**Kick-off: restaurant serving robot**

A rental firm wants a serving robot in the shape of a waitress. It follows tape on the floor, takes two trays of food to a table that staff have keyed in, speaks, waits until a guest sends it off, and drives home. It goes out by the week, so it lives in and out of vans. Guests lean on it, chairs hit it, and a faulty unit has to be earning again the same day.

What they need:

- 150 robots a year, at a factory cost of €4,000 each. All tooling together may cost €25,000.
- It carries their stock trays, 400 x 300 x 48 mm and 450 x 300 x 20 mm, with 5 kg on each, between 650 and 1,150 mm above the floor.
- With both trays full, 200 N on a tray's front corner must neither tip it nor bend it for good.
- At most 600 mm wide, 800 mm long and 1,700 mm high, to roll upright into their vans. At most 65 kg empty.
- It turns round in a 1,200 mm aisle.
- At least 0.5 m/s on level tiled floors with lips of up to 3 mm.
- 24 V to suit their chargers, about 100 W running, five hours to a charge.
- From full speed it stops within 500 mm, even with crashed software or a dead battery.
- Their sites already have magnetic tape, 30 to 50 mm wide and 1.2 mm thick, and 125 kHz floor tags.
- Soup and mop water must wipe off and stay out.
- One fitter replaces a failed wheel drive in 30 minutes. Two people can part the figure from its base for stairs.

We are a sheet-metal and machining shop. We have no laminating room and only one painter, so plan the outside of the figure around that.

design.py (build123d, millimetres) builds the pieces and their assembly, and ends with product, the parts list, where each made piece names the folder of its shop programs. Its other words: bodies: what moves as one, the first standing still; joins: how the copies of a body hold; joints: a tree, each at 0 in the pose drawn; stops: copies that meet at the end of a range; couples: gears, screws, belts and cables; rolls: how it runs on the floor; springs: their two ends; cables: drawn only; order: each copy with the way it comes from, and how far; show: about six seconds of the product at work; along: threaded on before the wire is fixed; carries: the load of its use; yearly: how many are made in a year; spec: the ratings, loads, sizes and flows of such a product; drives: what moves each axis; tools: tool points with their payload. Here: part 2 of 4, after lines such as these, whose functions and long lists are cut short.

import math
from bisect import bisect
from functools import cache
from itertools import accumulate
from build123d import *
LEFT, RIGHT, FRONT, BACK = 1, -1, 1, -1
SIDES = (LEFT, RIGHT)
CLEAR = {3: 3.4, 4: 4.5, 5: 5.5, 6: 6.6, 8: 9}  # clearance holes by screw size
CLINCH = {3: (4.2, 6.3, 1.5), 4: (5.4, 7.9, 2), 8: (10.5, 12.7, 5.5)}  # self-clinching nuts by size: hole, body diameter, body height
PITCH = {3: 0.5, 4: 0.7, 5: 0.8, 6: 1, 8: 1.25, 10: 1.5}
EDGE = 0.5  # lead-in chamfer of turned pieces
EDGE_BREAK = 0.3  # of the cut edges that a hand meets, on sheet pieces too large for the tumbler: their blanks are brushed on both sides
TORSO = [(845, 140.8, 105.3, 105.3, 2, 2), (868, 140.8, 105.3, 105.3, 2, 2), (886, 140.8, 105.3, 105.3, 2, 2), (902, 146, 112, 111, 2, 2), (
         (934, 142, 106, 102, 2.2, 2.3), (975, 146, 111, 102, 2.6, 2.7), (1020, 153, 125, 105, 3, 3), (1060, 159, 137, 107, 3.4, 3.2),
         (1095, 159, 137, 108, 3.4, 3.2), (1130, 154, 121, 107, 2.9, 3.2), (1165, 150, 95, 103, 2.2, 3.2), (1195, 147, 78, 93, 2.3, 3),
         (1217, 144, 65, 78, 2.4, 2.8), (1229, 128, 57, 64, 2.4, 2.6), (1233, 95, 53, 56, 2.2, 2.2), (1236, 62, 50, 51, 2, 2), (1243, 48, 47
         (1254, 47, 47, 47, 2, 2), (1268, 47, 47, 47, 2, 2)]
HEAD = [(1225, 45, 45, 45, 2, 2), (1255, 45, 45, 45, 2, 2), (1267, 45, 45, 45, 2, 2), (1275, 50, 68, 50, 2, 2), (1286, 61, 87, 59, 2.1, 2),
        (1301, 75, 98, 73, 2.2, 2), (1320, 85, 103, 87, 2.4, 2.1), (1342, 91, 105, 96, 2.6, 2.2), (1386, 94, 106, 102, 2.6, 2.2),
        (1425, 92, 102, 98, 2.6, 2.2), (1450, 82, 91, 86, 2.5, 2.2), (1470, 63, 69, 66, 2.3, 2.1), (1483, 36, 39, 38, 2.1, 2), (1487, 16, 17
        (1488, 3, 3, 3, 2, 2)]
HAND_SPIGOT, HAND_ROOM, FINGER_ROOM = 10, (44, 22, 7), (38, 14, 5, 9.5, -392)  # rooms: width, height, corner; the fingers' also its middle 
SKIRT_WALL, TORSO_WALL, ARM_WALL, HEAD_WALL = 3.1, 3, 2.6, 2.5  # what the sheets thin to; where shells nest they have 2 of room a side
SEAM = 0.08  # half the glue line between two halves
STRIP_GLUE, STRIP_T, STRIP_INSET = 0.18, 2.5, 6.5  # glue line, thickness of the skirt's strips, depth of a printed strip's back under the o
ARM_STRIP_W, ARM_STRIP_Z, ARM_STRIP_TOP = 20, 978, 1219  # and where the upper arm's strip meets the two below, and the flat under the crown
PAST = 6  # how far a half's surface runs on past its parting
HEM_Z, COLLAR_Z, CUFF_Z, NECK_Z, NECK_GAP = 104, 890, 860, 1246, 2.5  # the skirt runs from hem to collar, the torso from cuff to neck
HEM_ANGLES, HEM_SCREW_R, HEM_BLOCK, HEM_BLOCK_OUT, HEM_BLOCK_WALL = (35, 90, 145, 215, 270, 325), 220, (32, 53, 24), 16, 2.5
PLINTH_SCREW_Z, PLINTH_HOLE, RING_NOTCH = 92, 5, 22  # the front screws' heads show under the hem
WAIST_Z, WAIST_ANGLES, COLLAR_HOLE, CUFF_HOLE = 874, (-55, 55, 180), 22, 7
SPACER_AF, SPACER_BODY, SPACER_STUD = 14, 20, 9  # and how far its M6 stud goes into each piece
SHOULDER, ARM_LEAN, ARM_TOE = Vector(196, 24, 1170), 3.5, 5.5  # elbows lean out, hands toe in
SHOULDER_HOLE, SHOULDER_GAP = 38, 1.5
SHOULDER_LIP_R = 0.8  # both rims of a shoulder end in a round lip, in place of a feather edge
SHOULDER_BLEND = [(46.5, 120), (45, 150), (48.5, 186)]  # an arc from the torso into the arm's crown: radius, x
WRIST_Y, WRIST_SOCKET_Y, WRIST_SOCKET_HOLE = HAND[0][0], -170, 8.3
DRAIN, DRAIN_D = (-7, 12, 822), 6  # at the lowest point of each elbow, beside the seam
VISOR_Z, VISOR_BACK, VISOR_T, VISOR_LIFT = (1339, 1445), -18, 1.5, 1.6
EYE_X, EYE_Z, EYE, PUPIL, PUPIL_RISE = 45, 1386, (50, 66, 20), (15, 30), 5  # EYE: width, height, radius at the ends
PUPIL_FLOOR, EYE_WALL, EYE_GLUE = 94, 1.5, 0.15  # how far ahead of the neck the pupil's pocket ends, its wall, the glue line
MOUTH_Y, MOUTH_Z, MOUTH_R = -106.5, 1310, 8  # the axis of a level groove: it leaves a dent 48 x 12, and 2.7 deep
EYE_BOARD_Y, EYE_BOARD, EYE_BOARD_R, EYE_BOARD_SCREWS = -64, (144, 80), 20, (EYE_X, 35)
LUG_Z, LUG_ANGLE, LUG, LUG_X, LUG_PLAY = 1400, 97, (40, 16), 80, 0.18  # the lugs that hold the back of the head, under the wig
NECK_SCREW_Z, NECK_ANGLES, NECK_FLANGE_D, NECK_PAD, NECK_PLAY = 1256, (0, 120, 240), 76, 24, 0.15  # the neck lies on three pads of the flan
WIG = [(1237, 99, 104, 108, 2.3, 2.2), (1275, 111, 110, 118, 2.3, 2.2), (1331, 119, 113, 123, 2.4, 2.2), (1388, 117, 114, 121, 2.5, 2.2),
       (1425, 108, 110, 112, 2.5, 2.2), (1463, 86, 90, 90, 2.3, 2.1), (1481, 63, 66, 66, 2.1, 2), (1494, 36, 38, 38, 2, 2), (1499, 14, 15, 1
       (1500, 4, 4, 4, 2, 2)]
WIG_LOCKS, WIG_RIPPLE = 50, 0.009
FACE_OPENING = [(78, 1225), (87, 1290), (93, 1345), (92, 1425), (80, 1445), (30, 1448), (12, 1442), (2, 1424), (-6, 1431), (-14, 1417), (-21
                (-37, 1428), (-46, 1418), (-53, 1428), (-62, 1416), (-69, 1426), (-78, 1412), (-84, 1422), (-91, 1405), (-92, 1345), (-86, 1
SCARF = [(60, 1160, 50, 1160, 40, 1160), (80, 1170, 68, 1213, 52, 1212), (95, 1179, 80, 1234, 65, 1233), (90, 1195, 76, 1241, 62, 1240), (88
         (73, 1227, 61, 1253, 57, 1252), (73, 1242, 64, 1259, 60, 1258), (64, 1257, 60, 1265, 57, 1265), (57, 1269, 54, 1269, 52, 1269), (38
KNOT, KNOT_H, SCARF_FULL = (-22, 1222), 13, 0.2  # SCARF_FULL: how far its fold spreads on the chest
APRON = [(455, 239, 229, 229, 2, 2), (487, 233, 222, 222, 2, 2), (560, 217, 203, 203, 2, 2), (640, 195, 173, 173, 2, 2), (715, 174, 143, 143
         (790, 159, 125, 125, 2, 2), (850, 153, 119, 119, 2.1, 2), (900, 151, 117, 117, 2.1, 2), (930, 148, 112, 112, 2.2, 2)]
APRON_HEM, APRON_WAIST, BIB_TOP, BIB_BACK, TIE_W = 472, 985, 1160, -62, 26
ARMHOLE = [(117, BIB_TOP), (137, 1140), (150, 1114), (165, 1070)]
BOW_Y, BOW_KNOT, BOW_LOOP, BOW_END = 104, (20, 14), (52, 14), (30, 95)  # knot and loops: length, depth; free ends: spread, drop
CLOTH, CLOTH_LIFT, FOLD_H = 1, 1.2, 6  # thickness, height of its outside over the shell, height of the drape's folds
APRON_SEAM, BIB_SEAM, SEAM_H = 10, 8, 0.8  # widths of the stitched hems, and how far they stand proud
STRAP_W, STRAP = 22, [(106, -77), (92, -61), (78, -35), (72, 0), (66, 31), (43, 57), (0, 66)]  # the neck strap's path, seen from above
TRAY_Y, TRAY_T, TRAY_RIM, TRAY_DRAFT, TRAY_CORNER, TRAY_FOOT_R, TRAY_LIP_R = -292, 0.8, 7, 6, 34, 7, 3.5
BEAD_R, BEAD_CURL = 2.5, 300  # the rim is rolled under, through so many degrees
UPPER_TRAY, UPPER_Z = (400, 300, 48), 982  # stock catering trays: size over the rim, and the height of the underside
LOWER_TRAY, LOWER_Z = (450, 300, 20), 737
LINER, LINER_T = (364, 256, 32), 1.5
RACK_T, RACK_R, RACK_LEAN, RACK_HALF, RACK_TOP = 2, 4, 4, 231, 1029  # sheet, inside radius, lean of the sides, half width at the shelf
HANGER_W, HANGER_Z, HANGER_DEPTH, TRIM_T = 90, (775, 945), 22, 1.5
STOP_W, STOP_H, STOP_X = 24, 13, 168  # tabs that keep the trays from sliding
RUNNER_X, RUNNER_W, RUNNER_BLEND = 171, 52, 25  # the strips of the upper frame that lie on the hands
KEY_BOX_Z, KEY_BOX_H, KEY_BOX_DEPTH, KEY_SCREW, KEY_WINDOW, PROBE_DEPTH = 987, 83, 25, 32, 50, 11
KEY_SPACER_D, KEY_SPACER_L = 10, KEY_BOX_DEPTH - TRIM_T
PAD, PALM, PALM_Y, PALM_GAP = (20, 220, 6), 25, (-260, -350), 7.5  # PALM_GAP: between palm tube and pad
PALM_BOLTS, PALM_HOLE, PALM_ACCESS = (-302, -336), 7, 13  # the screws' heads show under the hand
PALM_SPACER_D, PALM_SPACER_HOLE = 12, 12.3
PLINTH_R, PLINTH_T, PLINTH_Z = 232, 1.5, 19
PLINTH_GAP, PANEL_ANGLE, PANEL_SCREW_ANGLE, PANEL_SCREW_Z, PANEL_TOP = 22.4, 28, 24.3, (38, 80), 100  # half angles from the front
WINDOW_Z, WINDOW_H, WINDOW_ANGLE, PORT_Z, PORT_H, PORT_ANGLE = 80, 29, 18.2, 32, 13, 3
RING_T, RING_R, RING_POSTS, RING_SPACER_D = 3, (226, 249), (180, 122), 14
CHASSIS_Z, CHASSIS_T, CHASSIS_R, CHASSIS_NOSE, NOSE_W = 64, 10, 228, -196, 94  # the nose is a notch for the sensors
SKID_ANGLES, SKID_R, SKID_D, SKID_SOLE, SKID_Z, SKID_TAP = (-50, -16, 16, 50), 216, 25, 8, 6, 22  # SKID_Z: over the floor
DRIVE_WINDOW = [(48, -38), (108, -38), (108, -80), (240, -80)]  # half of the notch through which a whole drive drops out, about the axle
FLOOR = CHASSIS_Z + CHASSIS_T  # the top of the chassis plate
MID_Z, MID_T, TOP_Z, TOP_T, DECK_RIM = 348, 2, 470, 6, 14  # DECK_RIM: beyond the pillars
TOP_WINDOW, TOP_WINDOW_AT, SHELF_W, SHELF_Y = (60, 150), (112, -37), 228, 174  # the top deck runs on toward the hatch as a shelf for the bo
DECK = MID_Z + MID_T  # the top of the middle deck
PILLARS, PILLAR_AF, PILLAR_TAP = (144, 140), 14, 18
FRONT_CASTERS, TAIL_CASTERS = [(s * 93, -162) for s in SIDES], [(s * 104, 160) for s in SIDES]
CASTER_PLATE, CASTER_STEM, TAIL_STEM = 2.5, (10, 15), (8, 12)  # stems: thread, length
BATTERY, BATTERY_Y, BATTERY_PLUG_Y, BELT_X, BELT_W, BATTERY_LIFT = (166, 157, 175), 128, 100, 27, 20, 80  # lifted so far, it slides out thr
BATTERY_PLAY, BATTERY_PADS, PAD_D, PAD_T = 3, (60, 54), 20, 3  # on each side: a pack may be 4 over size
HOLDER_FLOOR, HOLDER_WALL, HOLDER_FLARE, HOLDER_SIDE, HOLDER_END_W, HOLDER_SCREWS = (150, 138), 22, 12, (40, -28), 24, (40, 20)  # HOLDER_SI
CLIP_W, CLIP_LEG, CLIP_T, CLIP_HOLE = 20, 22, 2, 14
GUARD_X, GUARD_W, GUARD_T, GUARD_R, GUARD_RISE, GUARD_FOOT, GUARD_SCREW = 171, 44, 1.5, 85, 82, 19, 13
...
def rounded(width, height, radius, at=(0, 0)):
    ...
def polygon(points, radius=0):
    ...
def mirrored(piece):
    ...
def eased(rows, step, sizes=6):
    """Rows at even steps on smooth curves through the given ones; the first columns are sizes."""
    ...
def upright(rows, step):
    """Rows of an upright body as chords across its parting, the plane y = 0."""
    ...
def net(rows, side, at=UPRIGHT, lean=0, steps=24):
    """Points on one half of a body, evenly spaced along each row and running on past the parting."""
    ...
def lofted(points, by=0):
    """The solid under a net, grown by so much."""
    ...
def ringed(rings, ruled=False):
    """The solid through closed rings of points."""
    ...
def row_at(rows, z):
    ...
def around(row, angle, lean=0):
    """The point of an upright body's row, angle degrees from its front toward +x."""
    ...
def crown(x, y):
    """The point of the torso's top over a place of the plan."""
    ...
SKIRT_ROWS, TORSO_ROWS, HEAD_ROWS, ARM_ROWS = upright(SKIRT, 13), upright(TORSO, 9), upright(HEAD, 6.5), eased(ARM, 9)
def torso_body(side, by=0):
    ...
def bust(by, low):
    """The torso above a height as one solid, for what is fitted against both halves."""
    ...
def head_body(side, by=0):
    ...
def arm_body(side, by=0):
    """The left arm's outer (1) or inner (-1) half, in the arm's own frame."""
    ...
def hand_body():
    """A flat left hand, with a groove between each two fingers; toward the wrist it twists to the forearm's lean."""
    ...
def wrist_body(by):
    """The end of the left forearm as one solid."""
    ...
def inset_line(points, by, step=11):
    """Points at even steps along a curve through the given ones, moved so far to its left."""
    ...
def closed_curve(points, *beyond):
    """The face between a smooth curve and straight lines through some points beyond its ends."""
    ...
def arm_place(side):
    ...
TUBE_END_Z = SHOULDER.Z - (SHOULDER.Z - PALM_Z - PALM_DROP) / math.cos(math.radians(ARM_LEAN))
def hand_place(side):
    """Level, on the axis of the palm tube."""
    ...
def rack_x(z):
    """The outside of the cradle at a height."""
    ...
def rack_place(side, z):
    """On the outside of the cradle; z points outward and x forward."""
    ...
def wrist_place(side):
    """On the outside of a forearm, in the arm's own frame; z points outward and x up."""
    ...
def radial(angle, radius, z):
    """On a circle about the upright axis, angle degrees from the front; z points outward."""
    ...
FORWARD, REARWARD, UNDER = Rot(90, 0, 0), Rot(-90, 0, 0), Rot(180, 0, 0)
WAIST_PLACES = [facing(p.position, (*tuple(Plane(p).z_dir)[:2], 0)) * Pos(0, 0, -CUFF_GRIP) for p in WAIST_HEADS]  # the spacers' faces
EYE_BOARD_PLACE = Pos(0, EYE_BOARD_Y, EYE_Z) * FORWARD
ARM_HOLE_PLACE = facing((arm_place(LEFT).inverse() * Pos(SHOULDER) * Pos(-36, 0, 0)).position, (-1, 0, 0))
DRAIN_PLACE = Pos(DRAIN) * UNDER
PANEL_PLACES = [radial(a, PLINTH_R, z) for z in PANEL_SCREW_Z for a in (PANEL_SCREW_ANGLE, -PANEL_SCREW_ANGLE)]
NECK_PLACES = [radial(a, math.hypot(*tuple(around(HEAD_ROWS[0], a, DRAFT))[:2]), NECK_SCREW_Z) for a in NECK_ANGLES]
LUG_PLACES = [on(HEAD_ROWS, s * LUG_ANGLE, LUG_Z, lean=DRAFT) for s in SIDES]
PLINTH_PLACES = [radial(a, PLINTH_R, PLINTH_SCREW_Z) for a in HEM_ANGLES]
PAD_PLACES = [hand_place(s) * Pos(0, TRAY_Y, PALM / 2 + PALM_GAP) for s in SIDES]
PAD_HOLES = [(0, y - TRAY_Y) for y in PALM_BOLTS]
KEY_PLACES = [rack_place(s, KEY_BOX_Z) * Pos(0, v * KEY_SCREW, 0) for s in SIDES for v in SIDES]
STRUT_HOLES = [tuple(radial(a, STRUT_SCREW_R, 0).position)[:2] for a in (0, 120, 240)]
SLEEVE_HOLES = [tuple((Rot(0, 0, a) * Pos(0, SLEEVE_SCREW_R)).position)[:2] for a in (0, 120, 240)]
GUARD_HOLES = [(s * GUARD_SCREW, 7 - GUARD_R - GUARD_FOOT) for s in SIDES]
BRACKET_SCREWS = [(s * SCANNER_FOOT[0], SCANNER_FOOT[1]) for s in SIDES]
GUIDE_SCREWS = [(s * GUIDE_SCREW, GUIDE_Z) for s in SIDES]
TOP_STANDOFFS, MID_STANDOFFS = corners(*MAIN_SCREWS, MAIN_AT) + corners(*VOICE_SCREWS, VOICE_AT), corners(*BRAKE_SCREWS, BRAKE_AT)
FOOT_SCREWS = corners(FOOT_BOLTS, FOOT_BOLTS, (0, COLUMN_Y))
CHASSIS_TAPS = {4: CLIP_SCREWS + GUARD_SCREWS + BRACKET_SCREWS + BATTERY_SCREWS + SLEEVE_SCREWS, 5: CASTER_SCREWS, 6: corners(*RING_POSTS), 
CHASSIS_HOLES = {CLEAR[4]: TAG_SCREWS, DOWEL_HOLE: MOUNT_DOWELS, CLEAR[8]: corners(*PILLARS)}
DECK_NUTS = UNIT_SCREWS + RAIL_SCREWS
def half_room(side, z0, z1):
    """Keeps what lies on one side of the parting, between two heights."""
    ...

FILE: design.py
def arm_half(side):
    add(arm_body(side))
    block(side * SEAM, side * 80, WRIST_Y + SEAM, 150, 750, 1300, KEEP)
    add(arm_body(side, -ARM_WALL), mode=SUB)


@cache
def make_left_arm_outer():
    with BuildPart() as shell:
        arm_half(1)
        holes(WRIST_SOCKET_HOLE, [wrist_place(LEFT)])
    return shell.part


@cache
def make_left_arm_inner():
    with BuildPart() as shell:
        arm_half(-1)
        holes(SHOULDER_HOLE, [ARM_HOLE_PLACE], 16)
        holes(DRAIN_D, [DRAIN_PLACE])
    return shell.part


def make_right_arm_outer():
    return mirrored(make_left_arm_outer())


def make_right_arm_inner():
    return mirrored(make_left_arm_inner())


@cache
def arm_strips():
    """One band behind an arm's whole seam, alike on both sides of it, in three lengths: upper arm, crook of the elbow, point of the elbow."""
    back = inset_line([r[:2] for r in ARM_ROWS[:0:-1]] + [r[2:4] for r in ARM_ROWS[1:]], -STRIP_INSET)
    lengths = []
    for low, high in ((ARM_STRIP_Z + SEAM, ARM_STRIP_TOP), (750, ARM_STRIP_Z - SEAM)):
        with BuildPart(mode=Mode.PRIVATE) as strip:
            block(-ARM_STRIP_W / 2, 0, WRIST_Y + HAND_SPIGOT + 2, 150, low, high)
            add(arm_body(-1, -ARM_WALL - STRIP_GLUE), mode=KEEP)
            prism(closed_curve(back), Plane.YZ, -ARM_STRIP_W, ARM_STRIP_W, SUB)
            holes(DRAIN_D + 1, [DRAIN_PLACE], 20)
            mirror(about=Plane.YZ)
        lengths += strip.solids().sort_by(SortBy.VOLUME)
    return lengths


def arm_strip(k):
    with BuildPart() as strip:
        add(arm_strips()[k])
    return strip.part


def make_upper_arm_strip():
    return arm_strip(0)


def make_crook_strip():
    return arm_strip(1)


def make_elbow_strip():
    return arm_strip(2)


@cache
def make_left_shoulder():
    """Blends the arm into the torso, and centres the arm's shell on the shoulder bar."""
    with BuildPart() as collar:
        with BuildSketch(Plane((0, SHOULDER.Y, SHOULDER.Z), x_dir=(0, 0, -1), z_dir=(0, -1, 0))):
            with BuildLine():
                ThreePointArc(*SHOULDER_BLEND)
                Polyline(SHOULDER_BLEND[-1], (0, SHOULDER_BLEND[-1][1]), (0, SHOULDER_BLEND[0][1]), SHOULDER_BLEND[0])
            make_face()
        revolve(axis=Axis(SHOULDER, (1, 0, 0)))
        add(arm_place(LEFT) * arm_body(-1, 0.1), mode=SUB)
        add(bust(SHOULDER_GAP, SHOULDER.Z - 80), mode=SUB)
        fillet(collar.faces().filter_by(GeomType.TORUS).edges().filter_by(GeomType.BSPLINE), SHOULDER_LIP_R)
        prism(rounded(BAR_NECK + 0.4, SHOULDER_BAR + 0.4, 0.2, (SHOULDER.Y, SHOULDER.Z)), Plane.YZ, 100, 200, SUB)
        prism(rounded(9, 16, 3, (SHOULDER.Y, SHOULDER.Z - 11)), Plane.YZ, 100, 200, SUB)  # cable way
    return collar.part


def make_right_shoulder():
    return mirrored(make_left_shoulder())


@cache
def make_left_hand():
    """Closed all round: it slides over the palm tube, and the forearm's halves are bonded round its spigot. The palm spacers are sealed into its top."""
    with BuildPart(mode=Mode.PRIVATE) as spigot:
        block(-50, 50, WRIST_Y - 2, WRIST_Y + HAND_SPIGOT, 900, 1000)
        add(wrist_body(-ARM_WALL - STRIP_GLUE), mode=KEEP)
    with BuildPart() as hand:
        add(hand_body())
        block(-50, 50, WRIST_Y - SEAM, -500, -50, 50, KEEP)
        add(hand_place(LEFT).inverse() * arm_place(LEFT) * spigot.part)
        prism(rounded(PALM + 0.4, PALM + 0.4, BOX_R), UPRIGHT, 0, 1 - PALM_Y[1], SUB)
        prism(rounded(*HAND_ROOM), UPRIGHT, 8 - WRIST_Y, -PALM_Y[1] - 8, SUB)
        prism(rounded(*FINGER_ROOM[:3], (0, FINGER_ROOM[3])), UPRIGHT, -PALM_Y[1] - 14, -FINGER_ROOM[4], SUB)
        holes(PALM_SPACER_HOLE, PALM_HOLES, PALM / 2)
        holes(PALM_ACCESS, [p * Pos(0, 0, -PALM) for p in PALM_HOLES], PALM / 2)
    return hand.part


def make_right_hand():
    return mirrored(make_left_hand())


# ---------------------------------------------------------------- head
def eye_outline(x, less=0):
    """An upright oval of four arcs, set in by so much."""
    a, b, small = EYE[0] / 2, EYE[1] / 2, EYE[2]
    large = (a * a + b * b - 2 * b * small) / (2 * (a - small))
    joint = Vector(0, b - small) + Vector(large - a, b - small).normalized() * (small - less)
    at = lambda u, v: Vector(x + u, EYE_Z + v)
    with BuildSketch(mode=Mode.PRIVATE) as outline:
        with BuildLine():
            for s in SIDES:
                ThreePointArc(at(s * joint.X, -joint.Y), at(s * (a - less), 0), at(s * joint.X, joint.Y))
                ThreePointArc(at(-joint.X, s * joint.Y), at(0, s * (b - less)), at(joint.X, s * joint.Y))
        make_face()
    return outline.sketch


def pupil_outline(more=0):
    return rounded(PUPIL[0] + 2 * more, PUPIL[1] + 2 * more, PUPIL[0] / 2 + more - 0.1, (EYE_X, EYE_Z + PUPIL_RISE))


def face_body(by=0):
    """The front half of the head, with the dent of the mouth."""
    with BuildPart(mode=Mode.PRIVATE) as face:
        add(head_body(FRONT, by))
        rod(2 * (MOUTH_R - by), (-EYE_X, MOUTH_Y, MOUTH_Z), (EYE_X, MOUTH_Y, MOUTH_Z), SUB)
    return face.part


def head_half(side, outside, inside):
    add(outside)
    half_room(side, NECK_Z + NECK_GAP, 1500)
    add(inside, mode=SUB)


def make_face_shell():
    with BuildPart() as shell:
        head_half(FRONT, face_body(), face_body(-HEAD_WALL))
        for s in SIDES:
            prism(eye_outline(s * EYE_X), UPRIGHT, 60, 120, SUB)
        holes(CLEAR[5], NECK_PLACES[:1], 6)
    return shell.part


def make_head_back():
    with BuildPart() as shell:
        head_half(BACK, head_body(BACK), head_body(BACK, -HEAD_WALL))
        holes(CLEAR[5], NECK_PLACES[1:], 6)
        holes(CLEAR[3], LUG_PLACES, 6)
    return shell.part


@cache
def make_left_head_lug():
    """Bonded into the face and reaching over the seam; the back of the head is screwed to it, and comes off for the eye board."""
    with BuildPart() as lug:
        for side in (FRONT, BACK):
            with BuildPart(mode=Mode.PRIVATE) as half:
                block(LUG_X, 100, 0, -side * LUG[0] / 2, LUG_Z - LUG[1] / 2, LUG_Z + LUG[1] / 2)
                add(head_body(side, -HEAD_WALL - LUG_PLAY), mode=KEEP)
            add(half.part)
        holes(2.3, LUG_PLACES[:1], 11.5)
    return lug.part


def make_right_head_lug():
    return mirrored(make_left_head_lug())


def make_visor():
    with BuildPart() as visor:
        add(head_body(FRONT, VISOR_LIFT))
        block(-120, 120, -120, VISOR_BACK, *VISOR_Z, KEEP)
        add(head_body(FRONT, VISOR_LIFT - VISOR_T), mode=SUB)
        for s in SIDES:
            prism(eye_outline(s * EYE_X), UPRIGHT, 60, 120, SUB)
    return visor.part


@cache
def make_left_eye():
    """A closed red lens that spreads the light of the LEDs behind it, sealed flush into the visor. A blind pocket takes the pupil, and two bosses carry the eye board."""
    start = -EYE_BOARD_Y + BOARD_T + 3
    with BuildPart(mode=Mode.PRIVATE) as room:
        prism(eye_outline(EYE_X, 1.7), UPRIGHT, start - 1, 120)
        prism(pupil_outline(EYE_WALL), UPRIGHT, PUPIL_FLOOR - EYE_WALL, 120, SUB)
        add(head_body(FRONT), mode=KEEP)
    with BuildPart() as eye:
        prism(eye_outline(EYE_X, EYE_GLUE), UPRIGHT, start, 120)
        prism(pupil_outline(), UPRIGHT, PUPIL_FLOOR, 120, SUB)
        add(head_body(FRONT, VISOR_LIFT), mode=KEEP)
        add(room.part, mode=SUB)
        for s in SIDES:
            place = EYE_BOARD_PLACE * Pos(EYE_X, s * EYE_BOARD_SCREWS[1], BOARD_T)
            holes(6.6, [place * Pos(0, 0, 6)], 6, Mode.ADD)
            holes(2.4, [place], 10)
    return eye.part


def make_right_eye():
    return mirrored(make_left_eye())


@cache
def make_left_pupil():
    """Masks the light in the middle of the eye; bonded in flush, so that the face wipes clean."""
    with BuildPart() as pupil:
        prism(pupil_outline(-EYE_GLUE), UPRIGHT, PUPIL_FLOOR, 120)
        add(head_body(FRONT, VISOR_LIFT), mode=KEEP)
    return pupil.part


def make_right_pupil():
    return mirrored(make_left_pupil())


# ---------------------------------------------------------------- costume
def make_wig():
    """A chin-length bob with a swept fringe."""
    def locks(row):
        at = lambda k, swell: Vector(*(swell * v for v in tuple(around(row, 180 + 360 * k / WIG_LOCKS))[:2]), row[1])
        return Wire([Edge.make_three_point_arc(at(k, 1 - WIG_RIPPLE), at(k + 0.5, 1 + WIG_RIPPLE), at(k + 1, 1 - WIG_RIPPLE)) for k in range(WIG_LOCKS)])
    widest = row_at(HEAD_ROWS, EYE_Z)
    rows = [[widest[0], z, widest[2], z, *widest[4:]] for z in range(1222, EYE_Z - 4, 9)] + [r for r in upright(HEAD, 9) if r[1] > EYE_Z]
    ease = lambda z: 1.004 + 0.026 * min(max((VISOR_Z[1] + 16 - z) / 12, 0), 1)  # snug on the crown, clear of the visor
    cap = [[Vector(p.X * ease(p.Z), p.Y * ease(p.Z), p.Z + 0.2) for p in (around(r, a) for a in range(180, 540, 10))] for r in rows]
    with BuildPart() as wig:
        add(Solid.make_loft([locks(r) for r in upright(WIG, 24)]))
        prism(polygon(FACE_OPENING), UPRIGHT, 22, 140, SUB)
        add(ringed(cap), mode=SUB)
    return wig.part


def make_scarf():
    """Wound twice round the neck, close under the chin, and knotted, with its fold hanging on the chest."""
    def point(ring, angle):
        c, s = math.cos(angle), math.sin(angle)
        radius, z = ring[:2] if c > 0 else ring[4:]
        full = 1 + SCARF_FULL * (c > 0) * (2 * s * c) ** 2 * min(max((1245 - z) / 40, 0), 1)
        p = Vector(full * ring[2] * s, -full * radius * c, ring[3] + (z - ring[3]) * (1 - abs(s) ** 3))
        return p - Vector(0, KNOT_H * (c > 0) * math.exp(-(math.dist((p.X, p.Z), KNOT) / 15) ** 2), 0)
    def room(row):
        gap = 0.1 + (CLOTH_LIFT + 1.6) * min(max((NECK_Z - 4 - row[1]) / 5, 0), 1)  # over the strap, tight on the neck
        return [around([row[0] - gap, row[1] + gap, row[2] + gap, row[1] + gap, row[4] + gap, row[5] + gap, *row[6:]], a) for a in range(180, 540, 10)]
    neck = [[-TORSO[-1][1], z, TORSO[-1][1], z, *TORSO[-1][2:]] for z in (1276, 1284)]
    with BuildPart() as scarf:
        add(ringed([[point(r, math.pi * (1 + k / 20)) for k in range(40)] for r in eased(SCARF, 9)]))
        add(ringed([room(r) for r in TORSO_ROWS + neck if r[1] > 1140]), mode=SUB)
        add(head_body(FRONT, 0.1), mode=SUB)
    return scarf.part


@cache
def apron_body(by=0):
    """Tight at the waist, loose over the hips, with swags across the lap."""
    waist = [(z, r[2] + CLOTH_LIFT, r[4] + CLOTH_LIFT, r[4], r[6], 2) for z in (955, 970, APRON_WAIST, 1000) for r in [row_at(TORSO_ROWS, z)]]
    def draped(p):
        fade = math.sin(math.pi * min(max((p.Z - 485) / 440, 0), 1)) * min(max(-p.Y, 0) / 90, 1) ** 2
        return p - Vector(0, FOLD_H * fade * math.sin(math.pi * (p.Z - (p.X + 25) ** 2 / 95) / 100) ** 2, 0)
    return lofted([[draped(p) for p in row] for row in net(upright(APRON + waist, 10), FRONT, steps=48)], by)


def make_apron_skirt():
    with BuildPart() as cloth:
        add(apron_body(SEAM_H))
        block(-300, 300, -300, 2, APRON_HEM - 2, APRON_HEM + APRON_SEAM, KEEP)
        add(apron_body())
        block(-300, 300, -300, 0, APRON_HEM, APRON_WAIST, KEEP)
        add(apron_body(-CLOTH), mode=SUB)
    return cloth.part


def make_apron_bib():
    with BuildPart() as cloth:
        add(torso_body(FRONT, CLOTH_LIFT + SEAM_H))
        block(-300, 300, -300, 0, BIB_TOP - BIB_SEAM, BIB_TOP + 2, KEEP)
        add(torso_body(FRONT, CLOTH_LIFT))
        block(-300, 300, -300, BIB_BACK, APRON_WAIST, BIB_TOP, KEEP)
        for s in SIDES:
            prism(closed_curve([(s * x, z) for x, z in ARMHOLE], (s * 200, BIB_TOP + 20), (s * ARMHOLE[0][0], BIB_TOP + 20)), UPRIGHT, 0, 200, SUB)
        add(torso_body(FRONT, CLOTH_LIFT - CLOTH), mode=SUB)
    return cloth.part


def make_apron_tie():
    """Two tapes, one from each side of the waist, that meet in the bow."""
    with BuildPart() as cloth:
        add(torso_body(BACK, CLOTH_LIFT))
        block(-300, 300, 0, 300, APRON_WAIST - TIE_W, APRON_WAIST, KEEP)
        add(torso_body(BACK, CLOTH_LIFT - CLOTH), mode=SUB)
    return cloth.part


def make_apron_bow():
    """The tapes' knot, loops and free ends; drawn about the middle of the knot's inner face."""
    with BuildPart() as bow:
        for s in SIDES:
            middle = (s * (BOW_KNOT[0] + BOW_LOOP[0] - 4) / 2, BOW_LOOP[1] / 2 + 0.5)
            prism(rounded(*BOW_LOOP, 6.5, middle), Plane.XY, 2 - TIE_W / 2, TIE_W / 2 - 2)
            prism(rounded(*(v - 2 * CLOTH for v in BOW_LOOP), 6.5 - CLOTH, middle), Plane.XY, -TIE_W, TIE_W, SUB)
        prism(rounded(*BOW_KNOT, 2.5, (0, BOW_KNOT[1] / 2)), Plane.XY, -TIE_W / 2, TIE_W / 2)
        for s in SIDES:
            end = [(s * 1, -8), (s * 8, -12), (s * (BOW_END[0] + TIE_W / 2), 6 - BOW_END[1]), (s * (BOW_END[0] - TIE_W / 2), -BOW_END[1])]
            prism(polygon(end), UPRIGHT, 3 - BOW_KNOT[1], 3 - BOW_KNOT[1] + CLOTH)
    return bow.part


def make_neck_strap():
    """Woven tape from one corner of the bib round the nape to the other."""
    plan = Edge.make_spline([(x, y, 0) for x, y in STRAP + [(-x, y) for x, y in STRAP[-2::-1]]])
    path = Edge.make_spline([crown(p.X, p.Y) for p in (plan @ (k / 24) for k in range(25))])
    sections = []
    for k in range(49):
        middle = crown((path @ (k / 48)).X, (path @ (k / 48)).Y)
        slope = lambda p: (crown(p.X + 2, p.Y) - crown(p.X - 2, p.Y)).cross(crown(p.X, p.Y + 2) - crown(p.X, p.Y - 2)).normalized()
        place = Plane(middle + slope(middle) * (CLOTH_LIFT + 0.5), x_dir=slope(middle).cross(path % (k / 48)), z_dir=slope(middle))
        sections.append(Wire.make_polygon([place.from_local_coords((u * STRAP_W / 2, 0, v * CLOTH / 2)) for u, v in ((-1, -1), (1, -1), (1, 1), (-1, 1))]))
    with BuildPart() as tape:
        add(Solid.make_loft(sections))
    return tape.part


# ---------------------------------------------------------------- rack
def pan(size, inset):
    """The solid inside a tray's underside, set in by so much and standing on z = 0; it runs on flat over the rim."""
    length, width, height = size
    shrink = TRAY_RIM + inset + (height - inset) * math.tan(math.radians(TRAY_DRAFT))
    top = height - TRAY_T + inset
    with BuildPart(mode=Mode.PRIVATE) as form:
        extrude(Plane.XY.offset(inset) * rounded(length - 2 * shrink, width - 2 * shrink, TRAY_CORNER - shrink), top - inset, taper=-TRAY_DRAFT)
        prism(rounded(length + 20, width + 20, TRAY_CORNER), Plane.XY, top, height + 5 + inset)
        fillet(form.faces().sort_by(Axis.Z)[0].edges(), TRAY_FOOT_R - inset)
        fillet([e for f in form.faces().filter_by(Plane.XY) if abs(f.center().Z - top) < 0.01 for w in f.inner_wires() for e in w.edges()], TRAY_LIP_R + inset)
    return form.part


def tray(size):
    """A bought catering tray with a beaded rim."""
    length, width, z = size[0] - 2 * BEAD_R, size[1] - 2 * BEAD_R, size[2] - BEAD_R
    with BuildPart() as piece:
        prism(rounded(length, width, TRAY_CORNER - BEAD_R), Plane.XY, -1, size[2] + 1)
        add(pan(size, 0), mode=KEEP)
        add(pan(size, TRAY_T), mode=SUB)
        with BuildSketch(UPRIGHT) as curl:
            with BuildLine():
                arcs = [CenterArc((length / 2, z), r, 90, -BEAD_CURL) for r in (BEAD_R, BEAD_R - TRAY_T)]
                for end in (0, 1):
                    Line(*(arc @ end for arc in arcs))
            make_face()
        sweep(curl.sketch, Pos(0, 0, z) * rounded(length, width, TRAY_CORNER - BEAD_R).wire())
    return piece.part


def make_upper_tray():
    return tray(UPPER_TRAY)


def make_lower_tray():
    return tray(LOWER_TRAY)


def liner_body(inset=0):
    with BuildPart(mode=Mode.PRIVATE) as form:
        shrink = inset + (LINER[2] - inset) * math.tan(math.radians(10))
        extrude(Plane.XY.offset(inset) * rounded(LINER[0] - 2 * shrink, LINER[1] - 2 * shrink, 26 - shrink), LINER[2] + PAST, taper=-10)
        fillet(form.faces().sort_by(Axis.Z)[0].edges(), 8 - inset)
    return form.part


def make_liner():
    with BuildPart() as liner:
        add(liner_body())
        block(-200, 200, -200, 200, -1, LINER[2], KEEP)
        add(liner_body(LINER_T), mode=SUB)
    return liner.part


def stop_y(size):
    """Where a tab's inside stands, half a millimetre off the tray's wall."""
    return math.ceil(size[1] / 2 - TRAY_RIM - (size[2] - STOP_H) * math.tan(math.radians(TRAY_DRAFT)) + 0.5)

def tray_stops(size, z):
    """Two rails whose ends are bent up in front of the tray and behind it."""
    y, low = stop_y(size) + RACK_T / 2, z - RACK_T / 2
    for s in SIDES:
        folded([(-y, z + STOP_H - RACK_T), (-y, low), (y, low), (y, z + STOP_H - RACK_T)], RACK_T, RACK_R, STOP_W, Plane.YZ.offset(s * STOP_X))


def rack_channel(z, top, inset):
    """A U of sheet with its floor's top at z, set in from the cradle's outside."""
    x = lambda h: rack_x(h) - (inset + RACK_T / 2) / math.cos(math.radians(RACK_LEAN))
    low = z - RACK_T / 2
    return [(-x(top), top), (-x(low), low), (x(low), low), (x(top), top)]


def make_cradle(edge=EDGE_BREAK):
    """One U of sheet: both sides of the rack and its lower shelf."""
    deep, w, low = stop_y(LOWER_TRAY) - RACK_R - 4, HANGER_W / 2 + 3, LOWER_Z - 5
    side = [(deep, low), (deep, LOWER_Z + 14), (w, HANGER_Z[0] + 5), (w, RACK_TOP + 5)]
    with BuildPart() as cradle:
        folded(rack_channel(LOWER_Z, RACK_TOP, 0), RACK_T, RACK_R, 2 * deep, UPRIGHT)
        for s in SIDES:
            place = Plane(Pos(0, -TRAY_Y, 0) * rack_place(s, LOWER_Z))
            for way in SIDES:
                waist = [(way * y, -s * (z - LOWER_Z)) for y, z in side[1:] + [(deep + 9, RACK_TOP + 5), (deep + 9, LOWER_Z + 14)]]
                prism(polygon(waist), place, -RACK_T - 1, 1, SUB)
        holes(CLEAR[4], [Pos(0, -TRAY_Y, 0) * p for p in KEY_PLACES], 3)
        tray_stops(LOWER_TRAY, LOWER_Z)
        prism(rounded(2 * STOP_X + 50, 2 * deep - 76, 30), Plane.XY, low, LOWER_Z + 1, SUB)
        break_edges(cradle, RACK_T, edge)
    return cradle.part


def make_upper_frame(edge=EDGE_BREAK):
    """Lies on the hands and carries the upper tray."""
    deep = stop_y(UPPER_TRAY) - RACK_R - 8
    with BuildPart() as frame:
        folded(rack_channel(UPPER_Z, UPPER_Z + 24, RACK_T), RACK_T, RACK_R, HANGER_W, UPRIGHT)
        with BuildSketch(Plane.XY.offset(UPPER_Z - RACK_T)) as plan:
            with Locations(*[(s * RUNNER_X, 0) for s in SIDES]):
                RectangleRounded(RUNNER_W, 2 * deep, 8)
            Rectangle(2 * RUNNER_X, HANGER_W)
            fillet([v for v in plan.vertices() if abs(v.Y) < HANGER_W], RUNNER_BLEND)
        extrude(amount=RACK_T)
        tray_stops(UPPER_TRAY, UPPER_Z)
        holes(CLEAR[6], [Pos(0, -TRAY_Y, PAD[2]) * pad * Pos(*point) for pad in PAD_PLACES for point in PAD_HOLES], 3)  # room for the palm screws' tips
        break_edges(frame, RACK_T, edge)
    return frame.part


def make_palm_pad():
    """Welded under a runner of the upper frame, which it stiffens almost to its ends."""
    with BuildPart() as pad:
        prism(rounded(*PAD[:2], 3), Plane.XY, 0, PAD[2])
        holes(6, PAD_HOLES)
    return pad.part


def lid(width, depth, length, plane):
    """A channel of trim sheet that stands on its two edges."""
    w, top = width / 2 - TRIM_T / 2, depth - TRIM_T / 2
    folded([(-w, 0), (-w, top), (w, top), (w, 0)], TRIM_T, TRIM_T, length, plane)


def make_hanger():
    """Welded outside the cradle to stiffen it."""
    with BuildPart() as hanger:
        lid(HANGER_W - 4, HANGER_DEPTH, HANGER_Z[1] - HANGER_Z[0], UPRIGHT)
    return hanger.part


def probe_place(way):
    """On the front (1) or rear (-1) wall of a key box."""
    return Plane((way * HANGER_W / 2, 0, PROBE_DEPTH), x_dir=(0, 1, 0), z_dir=(way, 0, 0)).location


def make_key_box():
    relief = 4 * TRIM_T + 1
    with BuildPart() as box:
        lid(HANGER_W, KEY_BOX_DEPTH, KEY_BOX_H - relief, UPRIGHT)
        lid(KEY_BOX_H, KEY_BOX_DEPTH, HANGER_W - relief, Plane.YZ)
        prism(rounded(KEY_WINDOW, KEY_WINDOW, 4), Plane.XY, 5, 30, SUB)
        holes(CLEAR[4], [(0, v * KEY_SCREW, KEY_BOX_DEPTH) for v in SIDES], 3)
        holes(8.4, [probe_place(way) for way in SIDES], 3)
    return box.part


# ---------------------------------------------------------------- plinth
RING_Z = HEM_Z - RING_T


def band(r0, r1, z0, z1, start, sweep, mode=Mode.ADD):
    """Part of an upright cylinder's wall, from start degrees off the front."""
    with BuildSketch(Plane.XZ.rotated((0, 0, start - 90))) as section:
        Polygon((r0, z0), (r1, z0), (r1, z1), (r0, z1), align=None)
    revolve(section.sketch, Axis.Z, sweep, mode=mode)


def make_plinth(edge=EDGE_BREAK):
    with BuildPart() as plinth:
        band(PLINTH_R - PLINTH_T, PLINTH_R, PLINTH_Z, RING_Z, PLINTH_GAP, 360 - 2 * PLINTH_GAP)
        holes(CLINCH[3][0], PANEL_PLACES)
        holes(PLINTH_HOLE, PLINTH_PLACES)
        break_edges(plinth, PLINTH_T, edge)
    return plinth.part


def make_sensor_panel(edge=EDGE_BREAK):
    """Aluminium, so that no steel lies between the tape and the guide sensor."""
    with BuildPart() as panel:
        band(PLINTH_R, PLINTH_R + PLINTH_T, PLINTH_Z, PANEL_TOP, -PANEL_ANGLE, 2 * PANEL_ANGLE)
        band(PLINTH_R - 5, PLINTH_R + 5, WINDOW_Z - WINDOW_H / 2, WINDOW_Z + WINDOW_H / 2, -WINDOW_ANGLE, 2 * WINDOW_ANGLE, SUB)
        holes(WINDOW_H, [radial(s * WINDOW_ANGLE, PLINTH_R, WINDOW_Z) for s in SIDES])
        band(PLINTH_R - 5, PLINTH_R + 5, PORT_Z - PORT_H / 2, PORT_Z + PORT_H / 2, -PORT_ANGLE, 2 * PORT_ANGLE, SUB)
        holes(CLEAR[3], PANEL_PLACES)
        break_edges(panel, PLINTH_T, edge)
    return panel.part


def make_skirt_ring(edge=EDGE_BREAK):
    """Welded on top of the plinth; the hem stands on it."""
    with BuildPart() as ring:
        with BuildSketch() as outline:
            Circle(RING_R[1])
            Circle(RING_R[0], mode=SUB)
            for x, y in corners(*RING_POSTS):
                with Locations(Location((x, y), math.degrees(math.atan2(y, x))) * Pos(8, 0)):
                    SlotCenterToCenter(16, 22)
            with Locations(*corners(*RING_POSTS)):
                Circle(CLEAR[6] / 2, mode=SUB)
            with Locations(*[Rot(0, 0, a) * Pos(0, PLINTH_T - PLINTH_R) for a in HEM_ANGLES]):
                RectangleRounded(RING_NOTCH, RING_NOTCH, 1.5, align=(Align.CENTER, Align.MIN), mode=SUB)
        extrude(amount=RING_T)
        break_edges(ring, RING_T, edge)
    return ring.part


# ---------------------------------------------------------------- base
def pierced(*groups):
    """Round holes in the sketch that is being drawn: (diameter, places), ..."""
    for d, places in groups:
        with Locations(*places):
            Circle(d / 2, mode=SUB)


def tapped(size, depth, place):
    """A blind thread, and its tap drill's hole beyond, entering against the z of a place."""
    core, deep = (size - PITCH[size]) / 2, drill_depth(size, depth)
    with BuildPart(mode=Mode.PRIVATE) as hole:
        turned((0, 1), (size / 2, 1), (size / 2, -depth), (core, -depth), (core, -deep), (0, -deep - 0.6 * core))
    add(place * hole.part, mode=SUB)


def drilled(d, depth):
    """What a twist drill takes out, down from z = 0."""
    with BuildPart(mode=Mode.PRIVATE) as hole:
        turned((0, 2), (d / 2, 2), (d / 2, -depth), (0, -depth - 0.3 * d))
    return hole.part


def drill_depth(size, depth):
    return depth + math.ceil(3 * PITCH[size])


def make_chassis(edge=EDGE_BREAK):
    with BuildPart() as plate:
        with BuildSketch() as outline:
            Circle(CHASSIS_R)
            with Locations((0, CHASSIS_NOSE)):
                RectangleRounded(NOSE_W, 60, 1.5, align=(Align.CENTER, Align.MAX), mode=SUB)
            with Locations((0, SCANNER_BACK - 25)):
                RectangleRounded(46, 46, 10, mode=SUB)  # clears the scanner's head
            for s in SIDES:
                add(polygon([(s * x, AXLE_Y + y) for x, y in DRIVE_WINDOW + [(x, -y) for x, y in DRIVE_WINDOW[::-1]]][::s], 6), mode=SUB)
            with Locations(*corners(BELT_X, (BATTERY[1] + CHASSIS_T - 1) / 2, (0, BATTERY_Y))):
                RectangleRounded(BELT_W + 5, CHASSIS_T, 2, mode=SUB)
            pierced(*CHASSIS_TAPS.items(), *CHASSIS_HOLES.items(), (14, [(0, TAG_Y)]), (SLEEVE_SPIGOT_D + 0.4, TAIL_CASTERS), (STRUT_HOLE, FRONT_CASTERS))
        extrude(amount=CHASSIS_T)
        break_edges(plate, CHASSIS_T, edge)
    return plate.part


def deck_outline():
    RectangleRounded(2 * (PILLARS[0] + DECK_RIM), 2 * (PILLARS[1] + DECK_RIM), DECK_RIM)


def make_middle_deck():
    with BuildPart() as plate:
        with BuildSketch():
            deck_outline()
            pierced((CLINCH[4][0], DECK_NUTS), (STANDOFF_D, MID_STANDOFFS), (8.4, corners(*PILLARS)), (BUSHING_D, MID_BUSHINGS))
        extrude(amount=MID_T)
    return plate.part


def make_top_deck():
    with BuildPart() as plate:
        with BuildSketch():
            deck_outline()
            RectangleRounded(SHELF_W, SHELF_Y, 8, align=(Align.CENTER, Align.MIN))
            with Locations(*[(s * TOP_WINDOW_AT[0], TOP_WINDOW_AT[1]) for s in SIDES]):
                RectangleRounded(*TOP_WINDOW, 20, mode=SUB)
            pierced((CLEAR[8], corners(*PILLARS)), (CLINCH[8][0], FOOT_SCREWS), (STANDOFF_D, TOP_STANDOFFS), (BUSHING_D, TOP_BUSHINGS))
        extrude(amount=TOP_T)
    return plate.part


def pillar(length):
    with BuildPart() as piece:
        with BuildSketch():
            RegularPolygon(PILLAR_AF / 2, 6, major_radius=False)
        extrude(amount=length)
        tapped(8, PILLAR_TAP, Pos(0, 0, length))
        tapped(8, PILLAR_TAP, UNDER)
    return piece.part


def make_lower_pillar():
    return pillar(MID_Z - FLOOR)


def make_upper_pillar():
    return pillar(TOP_Z - DECK)


def sleeve(outside, bore, length, edge=0):
    with BuildPart() as piece:
        turned((bore / 2, 0), (outside / 2, 0), (outside / 2, length), (bore / 2, length))
        if edge:
            chamfer([e for e in piece.edges().filter_by(GeomType.CIRCLE) if e.radius > bore / 2 + 0.01], edge)
    return piece.part


def make_key_spacer():
    """Takes the pull of a key screw between the key box's lid and the cradle."""
    return sleeve(KEY_SPACER_D, CLEAR[4], KEY_SPACER_L, SPACER_EDGE)


def make_ring_spacer():
    return sleeve(RING_SPACER_D, CLEAR[6], RING_Z - FLOOR, EDGE)


def angle_section(foot, height, width):
    """An angle of 2 mm sheet: its back is the plane y = 0, and its foot runs toward +y."""
    folded([(foot, CLIP_T / 2), (CLIP_T / 2, CLIP_T / 2), (CLIP_T / 2, height)], CLIP_T, CLIP_T, width, Plane.YZ)


def make_angle_clip():
    with BuildPart() as clip:
        angle_section(CLIP_LEG, CLIP_LEG, CLIP_W)
        holes(CLEAR[4], [(0, CLIP_HOLE, 0)], 3)
        holes(CLINCH[4][0], [Pos(0, 0, CLIP_HOLE) * FORWARD], 3)
    return clip.part


def make_battery_holder():
    """Four walls lean outward and lead the pack in; the straps hold it down on its pads."""
    def cradled(length):
        foot, low = length / 2 + BATTERY_PLAY + CLIP_T / 2, CLIP_T / 2
        top = foot + (HOLDER_WALL - low) * math.tan(math.radians(HOLDER_FLARE))
        return [(-top, HOLDER_WALL), (-foot, low), (foot, low), (top, HOLDER_WALL)]
    with BuildPart() as holder:
        prism(rounded(*HOLDER_FLOOR, 4), Plane.XY, 0, CLIP_T)
        folded(cradled(BATTERY[0]), CLIP_T, CLIP_T, HOLDER_SIDE[0], UPRIGHT.offset(-HOLDER_SIDE[1]))
        folded(cradled(BATTERY[1]), CLIP_T, CLIP_T, HOLDER_END_W, Plane.YZ)
        holes(CLEAR[4], corners(*HOLDER_SCREWS), 3)
    return holder.part


def make_scanner_bracket():
    with BuildPart() as bracket:
        angle_section(SCANNER_FOOT[1] - SCANNER_BACK + 9, SCANNER_SCREWS[1] - FLOOR + 12, 50)
        holes(CLEAR[4], [(x, y - SCANNER_BACK, 0) for x, y in BRACKET_SCREWS], 3)
        holes(CLEAR[3], [Pos(s * SCANNER_SCREWS[0], 0, SCANNER_SCREWS[1] - FLOOR) * FORWARD for s in SIDES], 3)
    return bracket.part


def make_sensor_plate():
    """Aluminium, so that it doesn't disturb the guide sensor. Drawn flat: y is the height."""
    half = [(GUIDE_W / 2, GUIDE_Z - 9), (GUIDE_W / 2, FLOOR + 2), (SONAR[0] + 14, FLOOR + 2), (SONAR[0] + 14, 96), (27, 96), (27, 58)]
    with BuildPart() as plate:
        with BuildSketch():
            add(polygon(half + [(-x, y) for x, y in half[::-1]], 3))
            pierced((8.4, [(s * SONAR[0], SONAR[1]) for s in SIDES]), (CLEAR[4], [(s * SENSOR_CLIP_X, FLOOR + CLIP_HOLE) for s in SIDES]), (CLEAR[3], GUIDE_SCREWS))
        extrude(amount=SENSOR_T)
    return plate.part


def make_wheel_guard():
    """A hood that stands on one foot ahead of the tyre."""
    low, centre, corner = GUARD_T / 2, GUARD_RISE - FLOOR, GUARD_R * math.tan(math.pi / 8)
    hood = [(GUARD_R, centre + corner), (corner, centre + GUARD_R)]
    with BuildPart() as guard:
        folded(hood + [(-y, z) for y, z in hood[::-1]] + [(-GUARD_R, low), (-GUARD_R - GUARD_FOOT, low)], GUARD_T, GUARD_T, GUARD_W, Plane.YZ)
        holes(CLEAR[4], GUARD_HOLES, 3)
    return guard.part


# ---------------------------------------------------------------- drive
def make_drive_mount():
    """Its web carries gearhead and bearing housing, and its two feet bear on the chassis from below. With two screws out and two plugs pulled, the whole drive drops out."""
    low, bend = CHASSIS_Z - MOUNT_T / 2, CHASSIS_Z + MOUNT_R + 4 - AXLE_Z
    half = MOUNT_FOOT_Y + MOUNT_FOOT_W / 2
    with BuildPart() as mount:
        with BuildSketch(Plane.YZ.offset(GEARHEAD[1])):
            with Locations((0, AXLE_Z)):
                Circle(MOUNT_HUB_R)
                Polygon((-half, bend), (half, bend), (half, MOUNT_EAR), (0, MOUNT_HUB_R + 4), (-half, MOUNT_EAR), align=None)
                Circle(MOUNT_BORE / 2, mode=SUB)
            pierced((CLEAR[5], corners(GEAR_BOLTS, GEAR_BOLTS, (0, AXLE_Z))))
        extrude(amount=MOUNT_T)
        for way in SIDES:
            folded([(MOUNT_FOOT_X, low), (MOUNT_X, low), (MOUNT_X, AXLE_Z + MOUNT_EAR)], MOUNT_T, MOUNT_R, MOUNT_FOOT_W, UPRIGHT.offset(-way * MOUNT_FOOT_Y))
            holes(CLEAR[8], [(MOUNT_SCREW_X, way * MOUNT_FOOT_Y, low)], MOUNT_T)
            holes(DOWEL_D, [(MOUNT_DOWEL_X, way * MOUNT_FOOT_Y, low)], MOUNT_T)
    return mount.part


# Turned outlines, from the end at the lowest z to the other: radius, z.
AXLE_ENDS, AXLE_COLLAR = (GEARHEAD[0] - 0.5, HUB[1] - 0.5), BEARINGS[1] + BEARING_W
AXLE = [(AXLE_D / 2 - EDGE, AXLE_ENDS[0]), (AXLE_D / 2, AXLE_ENDS[0] + EDGE), (AXLE_D / 2, AXLE_GROOVE[1] + 0.2), (JOURNAL_R, BEARINGS[0] - 0.2),
        (JOURNAL_R, AXLE_COLLAR), (10, AXLE_COLLAR), (10, HUB[0]), (AXLE_D / 2, HUB[0]), (AXLE_D / 2, AXLE_ENDS[1] - EDGE), (AXLE_D / 2 - EDGE, AXLE_ENDS[1])]
HOUSING_FACE, SPIGOT_R = GEARHEAD[1] + MOUNT_T, MOUNT_BORE / 2 - 0.1
HOUSING = [(SPIGOT_R - EDGE, BEARINGS[0]), (SPIGOT_R, BEARINGS[0] + EDGE), (SPIGOT_R, HOUSING_FACE), (HOUSING_FLANGE_D / 2, HOUSING_FACE),
           (HOUSING_FLANGE_D / 2, HOUSING_FACE + HOUSING_FLANGE_T), (HOUSING_D / 2, HOUSING_FACE + HOUSING_FLANGE_T), (HOUSING_D / 2, AXLE_COLLAR - EDGE),
           (HOUSING_D / 2 - EDGE, AXLE_COLLAR)]
HOUSING_BORE = [(SEAT_R + EDGE, BEARINGS[0]), (SEAT_R, BEARINGS[0] + EDGE), (SEAT_R, BEARINGS[0] + BEARING_W), (14, BEARINGS[0] + BEARING_W),
                (14, BEARINGS[1]), (SEAT_R, BEARINGS[1]), (SEAT_R, AXLE_COLLAR - EDGE), (SEAT_R + EDGE, AXLE_COLLAR)]
PLUNGER = [(PLUNGER_D / 2 - EDGE, PLUNGER_Z), (PLUNGER_D / 2, PLUNGER_Z + EDGE), (PLUNGER_D / 2, SPRING_Z - EDGE), (PLUNGER_D / 2 - EDGE, SPRING_Z),
           (ROD_D / 2, SPRING_Z), (ROD_D / 2, ROD_Z - EDGE), (ROD_D / 2 - EDGE, ROD_Z)]
SLEEVE_STOP, SLEEVE_STEP, SLEEVE_BORE_R = SLEEVE_Z + SLEEVE_RECESS, CHASSIS_Z + SLEEVE_SPIGOT_L, (PLUNGER_D + PLUNGER_PLAY) / 2
SLEEVE = [(SLEEVE_FLANGE_D / 2, SLEEVE_Z), (SLEEVE_FLANGE_D / 2, CHASSIS_Z), (SLEEVE_SPIGOT_D / 2, CHASSIS_Z), (SLEEVE_SPIGOT_D / 2, SLEEVE_STEP - 1),
          (SLEEVE_SPIGOT_D / 2 - 1, SLEEVE_STEP), (SLEEVE_D / 2, SLEEVE_STEP), (SLEEVE_D / 2, ROD_Z - 1), (SLEEVE_D / 2 - 1, ROD_Z)]
SLEEVE_MOUTH = [(SLEEVE_RECESS_D / 2 + EDGE, SLEEVE_Z), (SLEEVE_RECESS_D / 2, SLEEVE_Z + EDGE), (SLEEVE_RECESS_D / 2, SLEEVE_STOP),
                (SLEEVE_BORE_R + EDGE, SLEEVE_STOP), (SLEEVE_BORE_R, SLEEVE_STOP + EDGE)]
STRUT = [(STRUT_D / 2 - EDGE, STRUT_Z), (STRUT_D / 2, STRUT_Z + EDGE), (STRUT_D / 2, STRUT_SPRING_Z - EDGE), (STRUT_D / 2 - EDGE, STRUT_SPRING_Z),
         (STRUT_ROD_D / 2, STRUT_SPRING_Z), (STRUT_ROD_D / 2, STRUT_TOP - EDGE), (STRUT_ROD_D / 2 - EDGE, STRUT_TOP)]
STRUT_MOUTH, STRUT_FLANGE_Z, STRUT_SPIGOT_R, STRUT_BORE_R = FLOOR - STRUT_SPIGOT, FLOOR + STRUT_FLANGE_T, STRUT_HOLE / 2 - 0.2, (STRUT_D + PLUNGER_PLAY) / 2
STRUT_SLEEVE = [(STRUT_SPIGOT_R - EDGE, STRUT_MOUTH), (STRUT_SPIGOT_R, STRUT_MOUTH + EDGE), (STRUT_SPIGOT_R, FLOOR), (STRUT_FLANGE_D / 2, FLOOR),
                (STRUT_FLANGE_D / 2, STRUT_FLANGE_Z), (STRUT_SLEEVE_D / 2 + 2, STRUT_FLANGE_Z), (STRUT_SLEEVE_D / 2, STRUT_FLANGE_Z + 2),
                (STRUT_SLEEVE_D / 2, STRUT_TOP - 1), (STRUT_SLEEVE_D / 2 - 1, STRUT_TOP)]
STRUT_BORE = [(STRUT_BORE_R + EDGE, STRUT_MOUTH), (STRUT_BORE_R, STRUT_MOUTH + EDGE), (STRUT_BORE_R, STRUT_TOP - SLEEVE_TOP),
              ((STRUT_ROD_D + PLUNGER_PLAY) / 2, STRUT_TOP - SLEEVE_TOP), ((STRUT_ROD_D + PLUNGER_PLAY) / 2, STRUT_TOP)]
SKID = [(SKID_SOLE / 2, SKID_Z), (SKID_D / 2, SKID_Z + (SKID_D - SKID_SOLE) / 2), (SKID_D / 2, CHASSIS_Z - EDGE), (SKID_D / 2 - EDGE, CHASSIS_Z)]


def solid_of(outline):
    turned((0, outline[0][1]), *outline, (0, outline[-1][1]))


def groove(d, z, width):
    turned((d / 2, z), (d, z), (d, z + width), (d / 2, z + width), mode=SUB)


def make_axle():
    with BuildPart() as axle:
        solid_of(AXLE)
        groove(*AXLE_GROOVE)
        for z in KEYS:
            with BuildSketch(Plane.YZ.offset(AXLE_D / 2 - KEYWAY_DEPTH)):
                with Locations((0, z)):
                    SlotOverall(KEY_L, KEY_W, rotation=90)
            extrude(amount=KEY_W, mode=SUB)
        tapped(6, AXLE_TAP, Pos(0, 0, AXLE_ENDS[1]))
    return axle.part


def make_bearing_housing():
    with BuildPart() as housing:
        turned(*HOUSING, *HOUSING_BORE[::-1])
        holes(CLEAR[5], [(x, y, HOUSING_FACE) for x, y in corners(GEAR_BOLTS, GEAR_BOLTS)])
    return housing.part


def make_bearing_spacer():
    return sleeve(*BEARING_SPACER, SPACER_L, SPACER_EDGE)


def make_plunger():
    with BuildPart() as plunger:
        solid_of(PLUNGER)
        tapped(8, PLUNGER_TAPS[0], Pos(0, 0, PLUNGER_Z) * UNDER)
        tapped(6, PLUNGER_TAPS[1], Pos(0, 0, ROD_Z))
    return plunger.part


def make_plunger_sleeve():
    """Goes up through the chassis with plunger, spring and caster in it. The floor of its recess is the stop that the buffer meets."""
    with BuildPart() as guide:
        solid_of(SLEEVE)
        turned((0, SLEEVE_Z), *SLEEVE_MOUTH, (SLEEVE_BORE_R, SPRING_Z + SPRING_L), (0, SPRING_Z + SPRING_L), mode=SUB)
        holes(ROD_D + PLUNGER_PLAY, [(0, 0, ROD_Z)])
        holes(CLEAR[4], [(x, y, SLEEVE_Z) for x, y in SLEEVE_HOLES], SLEEVE_FLANGE_T)
    return guide.part


def make_spring():
    return sleeve(SPRING_D, SPRING_D - 2 * SPRING_WIRE, SPRING_L)


def make_front_plunger():
    with BuildPart() as plunger:
        solid_of(STRUT)
        tapped(CASTER_STEM[0], STRUT_TAP, Pos(0, 0, STRUT_Z) * UNDER)
        tapped(6, PLUNGER_TAPS[1], Pos(0, 0, STRUT_TOP))
    return plunger.part


def make_front_sleeve():
    """Its spigot enters the chassis from above, and is the stop that the buffer meets."""
    with BuildPart() as guide:
        turned(*STRUT_SLEEVE, *STRUT_BORE[::-1])
        holes(CLEAR[5], [(x, y, FLOOR) for x, y in STRUT_HOLES], STRUT_FLANGE_T)
    return guide.part


def make_front_spring():
    return sleeve(STRUT_SPRING_D, STRUT_SPRING_D - 2 * STRUT_WIRE, STRUT_SPRING_L)


def make_skid():
    """Screwed tight against the chassis on a stud. It lands before a wheel lifts, and its cone rides up over what lies in the way."""
    with BuildPart() as skid:
        solid_of(SKID)
        tapped(8, SKID_TAP, Pos(0, 0, CHASSIS_Z))
    return skid.part


# ---------------------------------------------------------------- skeleton of the figure
COLUMN_Z = (TOP_Z + TOP_T + FOOT_T, SHOULDER.Z - CROSSBAR / 2)
NECK_TUBE_Z = (SHOULDER.Z + CROSSBAR / 2, NECK_SCREW_Z - SPIDER_T / 2)
SPIDER_TIPS = [Pos(0, 0, SPIDER_T / 2 - WAIST_Z) * p * Pos(0, 0, -SPACER_BODY) for p in WAIST_PLACES]
FLANGE_TIPS = [Pos(0, 0, SPIDER_T / 2 - NECK_SCREW_Z) * p * Pos(0, 0, -HEAD_WALL - NECK_PLAY) for p in NECK_PLACES]
BACK_HOLES = [(s * BACK_SCREW_X, 0) for s in SIDES]
TRUNK_HOLES = [Pos(0, COLUMN / 2, TRUNK_Z + h) * REARWARD for h in TRUNK_SCREWS]
STOP_PIN_PLACE = facing((-STOP_PIN[1] / 2, 0, WAIST_Z - (SPIDER_T + STOP_PIN[0]) / 2), (1, 0, 0))
TUBE_TOP = SHOULDER.Z + TUBE_SOCKET_Z
TUBE_SOCKET_PLACE = Pos(SHOULDER.X, 0, 0) * Rot(0, -ARM_LEAN, 0) * Pos(0, 0, -SHOULDER_BAR / 2) * UNDER
TUBE = [(SHOULDER.Y, TUBE_TOP), (SHOULDER.Y, TUBE_ELBOW_Z), (TUBE_WRIST_Y, TUBE_END_Z), (TUBE_END_Y, TUBE_END_Z)]
CROSSBAR_HOLES = [Pos(s * x, CROSSBAR / 2, 0) * REARWARD for s in SIDES for x in SHOULDER_BOLTS]
PALM_HOLES = [Pos(0, y, PALM / 2) for y in PALM_BOLTS]
PALM_SPACER_L = PALM - COLUMN_WALL + PALM_GAP


def square_tube(size, plane, start, end):
    prism(rounded(size, size, BOX_R), plane, start, end)
    prism(rounded(size - 2 * COLUMN_WALL, size - 2 * COLUMN_WALL, BOX_R - COLUMN_WALL), plane, start, end, SUB)


def make_column_foot():
    """Screwed down from above, in view of the hatch. With these four screws and the plinth's six out, and the plugs of loom, speaker and charging lead pulled
    at the hatch, the figure lifts off the base."""
    with BuildPart() as foot:
        with BuildSketch():
            RectangleRounded(FOOT, FOOT, 10)
            pierced((CLEAR[8], corners(FOOT_BOLTS, FOOT_BOLTS)), (16, [(0, 0)]))
        extrude(amount=FOOT_T)
    return foot.part


def make_column():
    with BuildPart() as column:
        square_tube(COLUMN, Plane.XY, *COLUMN_Z)
        holes(STOP_PIN[0], [STOP_PIN_PLACE], STOP_PIN[1])
        holes(3, TRUNK_HOLES, 4)
    return column.part


def heading(tip):
    """A level place seen from above: x points along its z."""
    return Location(tuple(tip.origin)[:2], math.degrees(math.atan2(tip.z_dir.Y, tip.z_dir.X)))


def make_waist_spider():
    """Lies on the column's stop pin to be welded; its three arms end in flat seats for the waist spacers."""
    with BuildPart() as spider:
        with BuildSketch():
            with Locations((0, COLUMN_Y)):
                RectangleRounded(COLUMN + 22, COLUMN + 22, 10)
            for tip in map(Plane, SPIDER_TIPS):
                end = tip.origin - tip.z_dir * SPIDER_TIP
                SlotCenterPoint(tuple((end + Vector(0, COLUMN_Y)) / 2)[:2], tuple(end)[:2], SPIDER_W)
                with Locations(heading(tip)):
                    Rectangle(SPIDER_TIP, SPIDER_W, align=(Align.MAX, Align.CENTER))
            with Locations((0, COLUMN_Y)):
                RectangleRounded(COLUMN + 0.3, COLUMN + 0.3, BOX_R, mode=SUB)
        extrude(amount=SPIDER_T)
        for tip in SPIDER_TIPS:
            tapped(6, RADIAL_TAP, tip)
    return spider.part


def make_waist_spacer():
    """Tapped through, for its stud and for the waist screw; the corners are turned off where it meets the cuff."""
    with BuildPart() as spacer:
        hexagon(SPACER_AF, 0, SPACER_BODY)
        turned((0, 0), (SPACER_AF, 0), (SPACER_AF, SPACER_BODY - SPACER_AF / 2 - 0.1), (SPACER_AF / 2 - 0.1, SPACER_BODY), (0, SPACER_BODY), mode=KEEP)
        holes(6, [(0, 0, 0)], SPACER_BODY)
    return spacer.part


def make_crossbar():
    with BuildPart() as bar:
        square_tube(CROSSBAR, Plane.YZ, -CROSSBAR_L / 2, CROSSBAR_L / 2)
        holes(CLEAR[6], CROSSBAR_HOLES, 4)
    return bar.part


def make_column_cheek():
    """Welded round the crossbar and down a side of the column, which is wider than the crossbar: it carries the rack's moment from one into the other."""
    half, (foot, drop) = CHEEK / 2, CHEEK_FOOT
    with BuildPart() as cheek:
        with BuildSketch():
            add(polygon([(half, half), (-half, half), (-half, -half), (-foot / 2, -drop), (foot / 2, -drop), (half, -half)], 4))
            RectangleRounded(CROSSBAR + 2 * CHEEK_PLAY, CROSSBAR + 2 * CHEEK_PLAY, BOX_R, mode=SUB)
        extrude(amount=CHEEK_T)
    return cheek.part


def make_neck_tube():
    return sleeve(NECK_TUBE_D, NECK_TUBE_D - 2 * TUBE_WALL, NECK_TUBE_Z[1] - NECK_TUBE_Z[0])
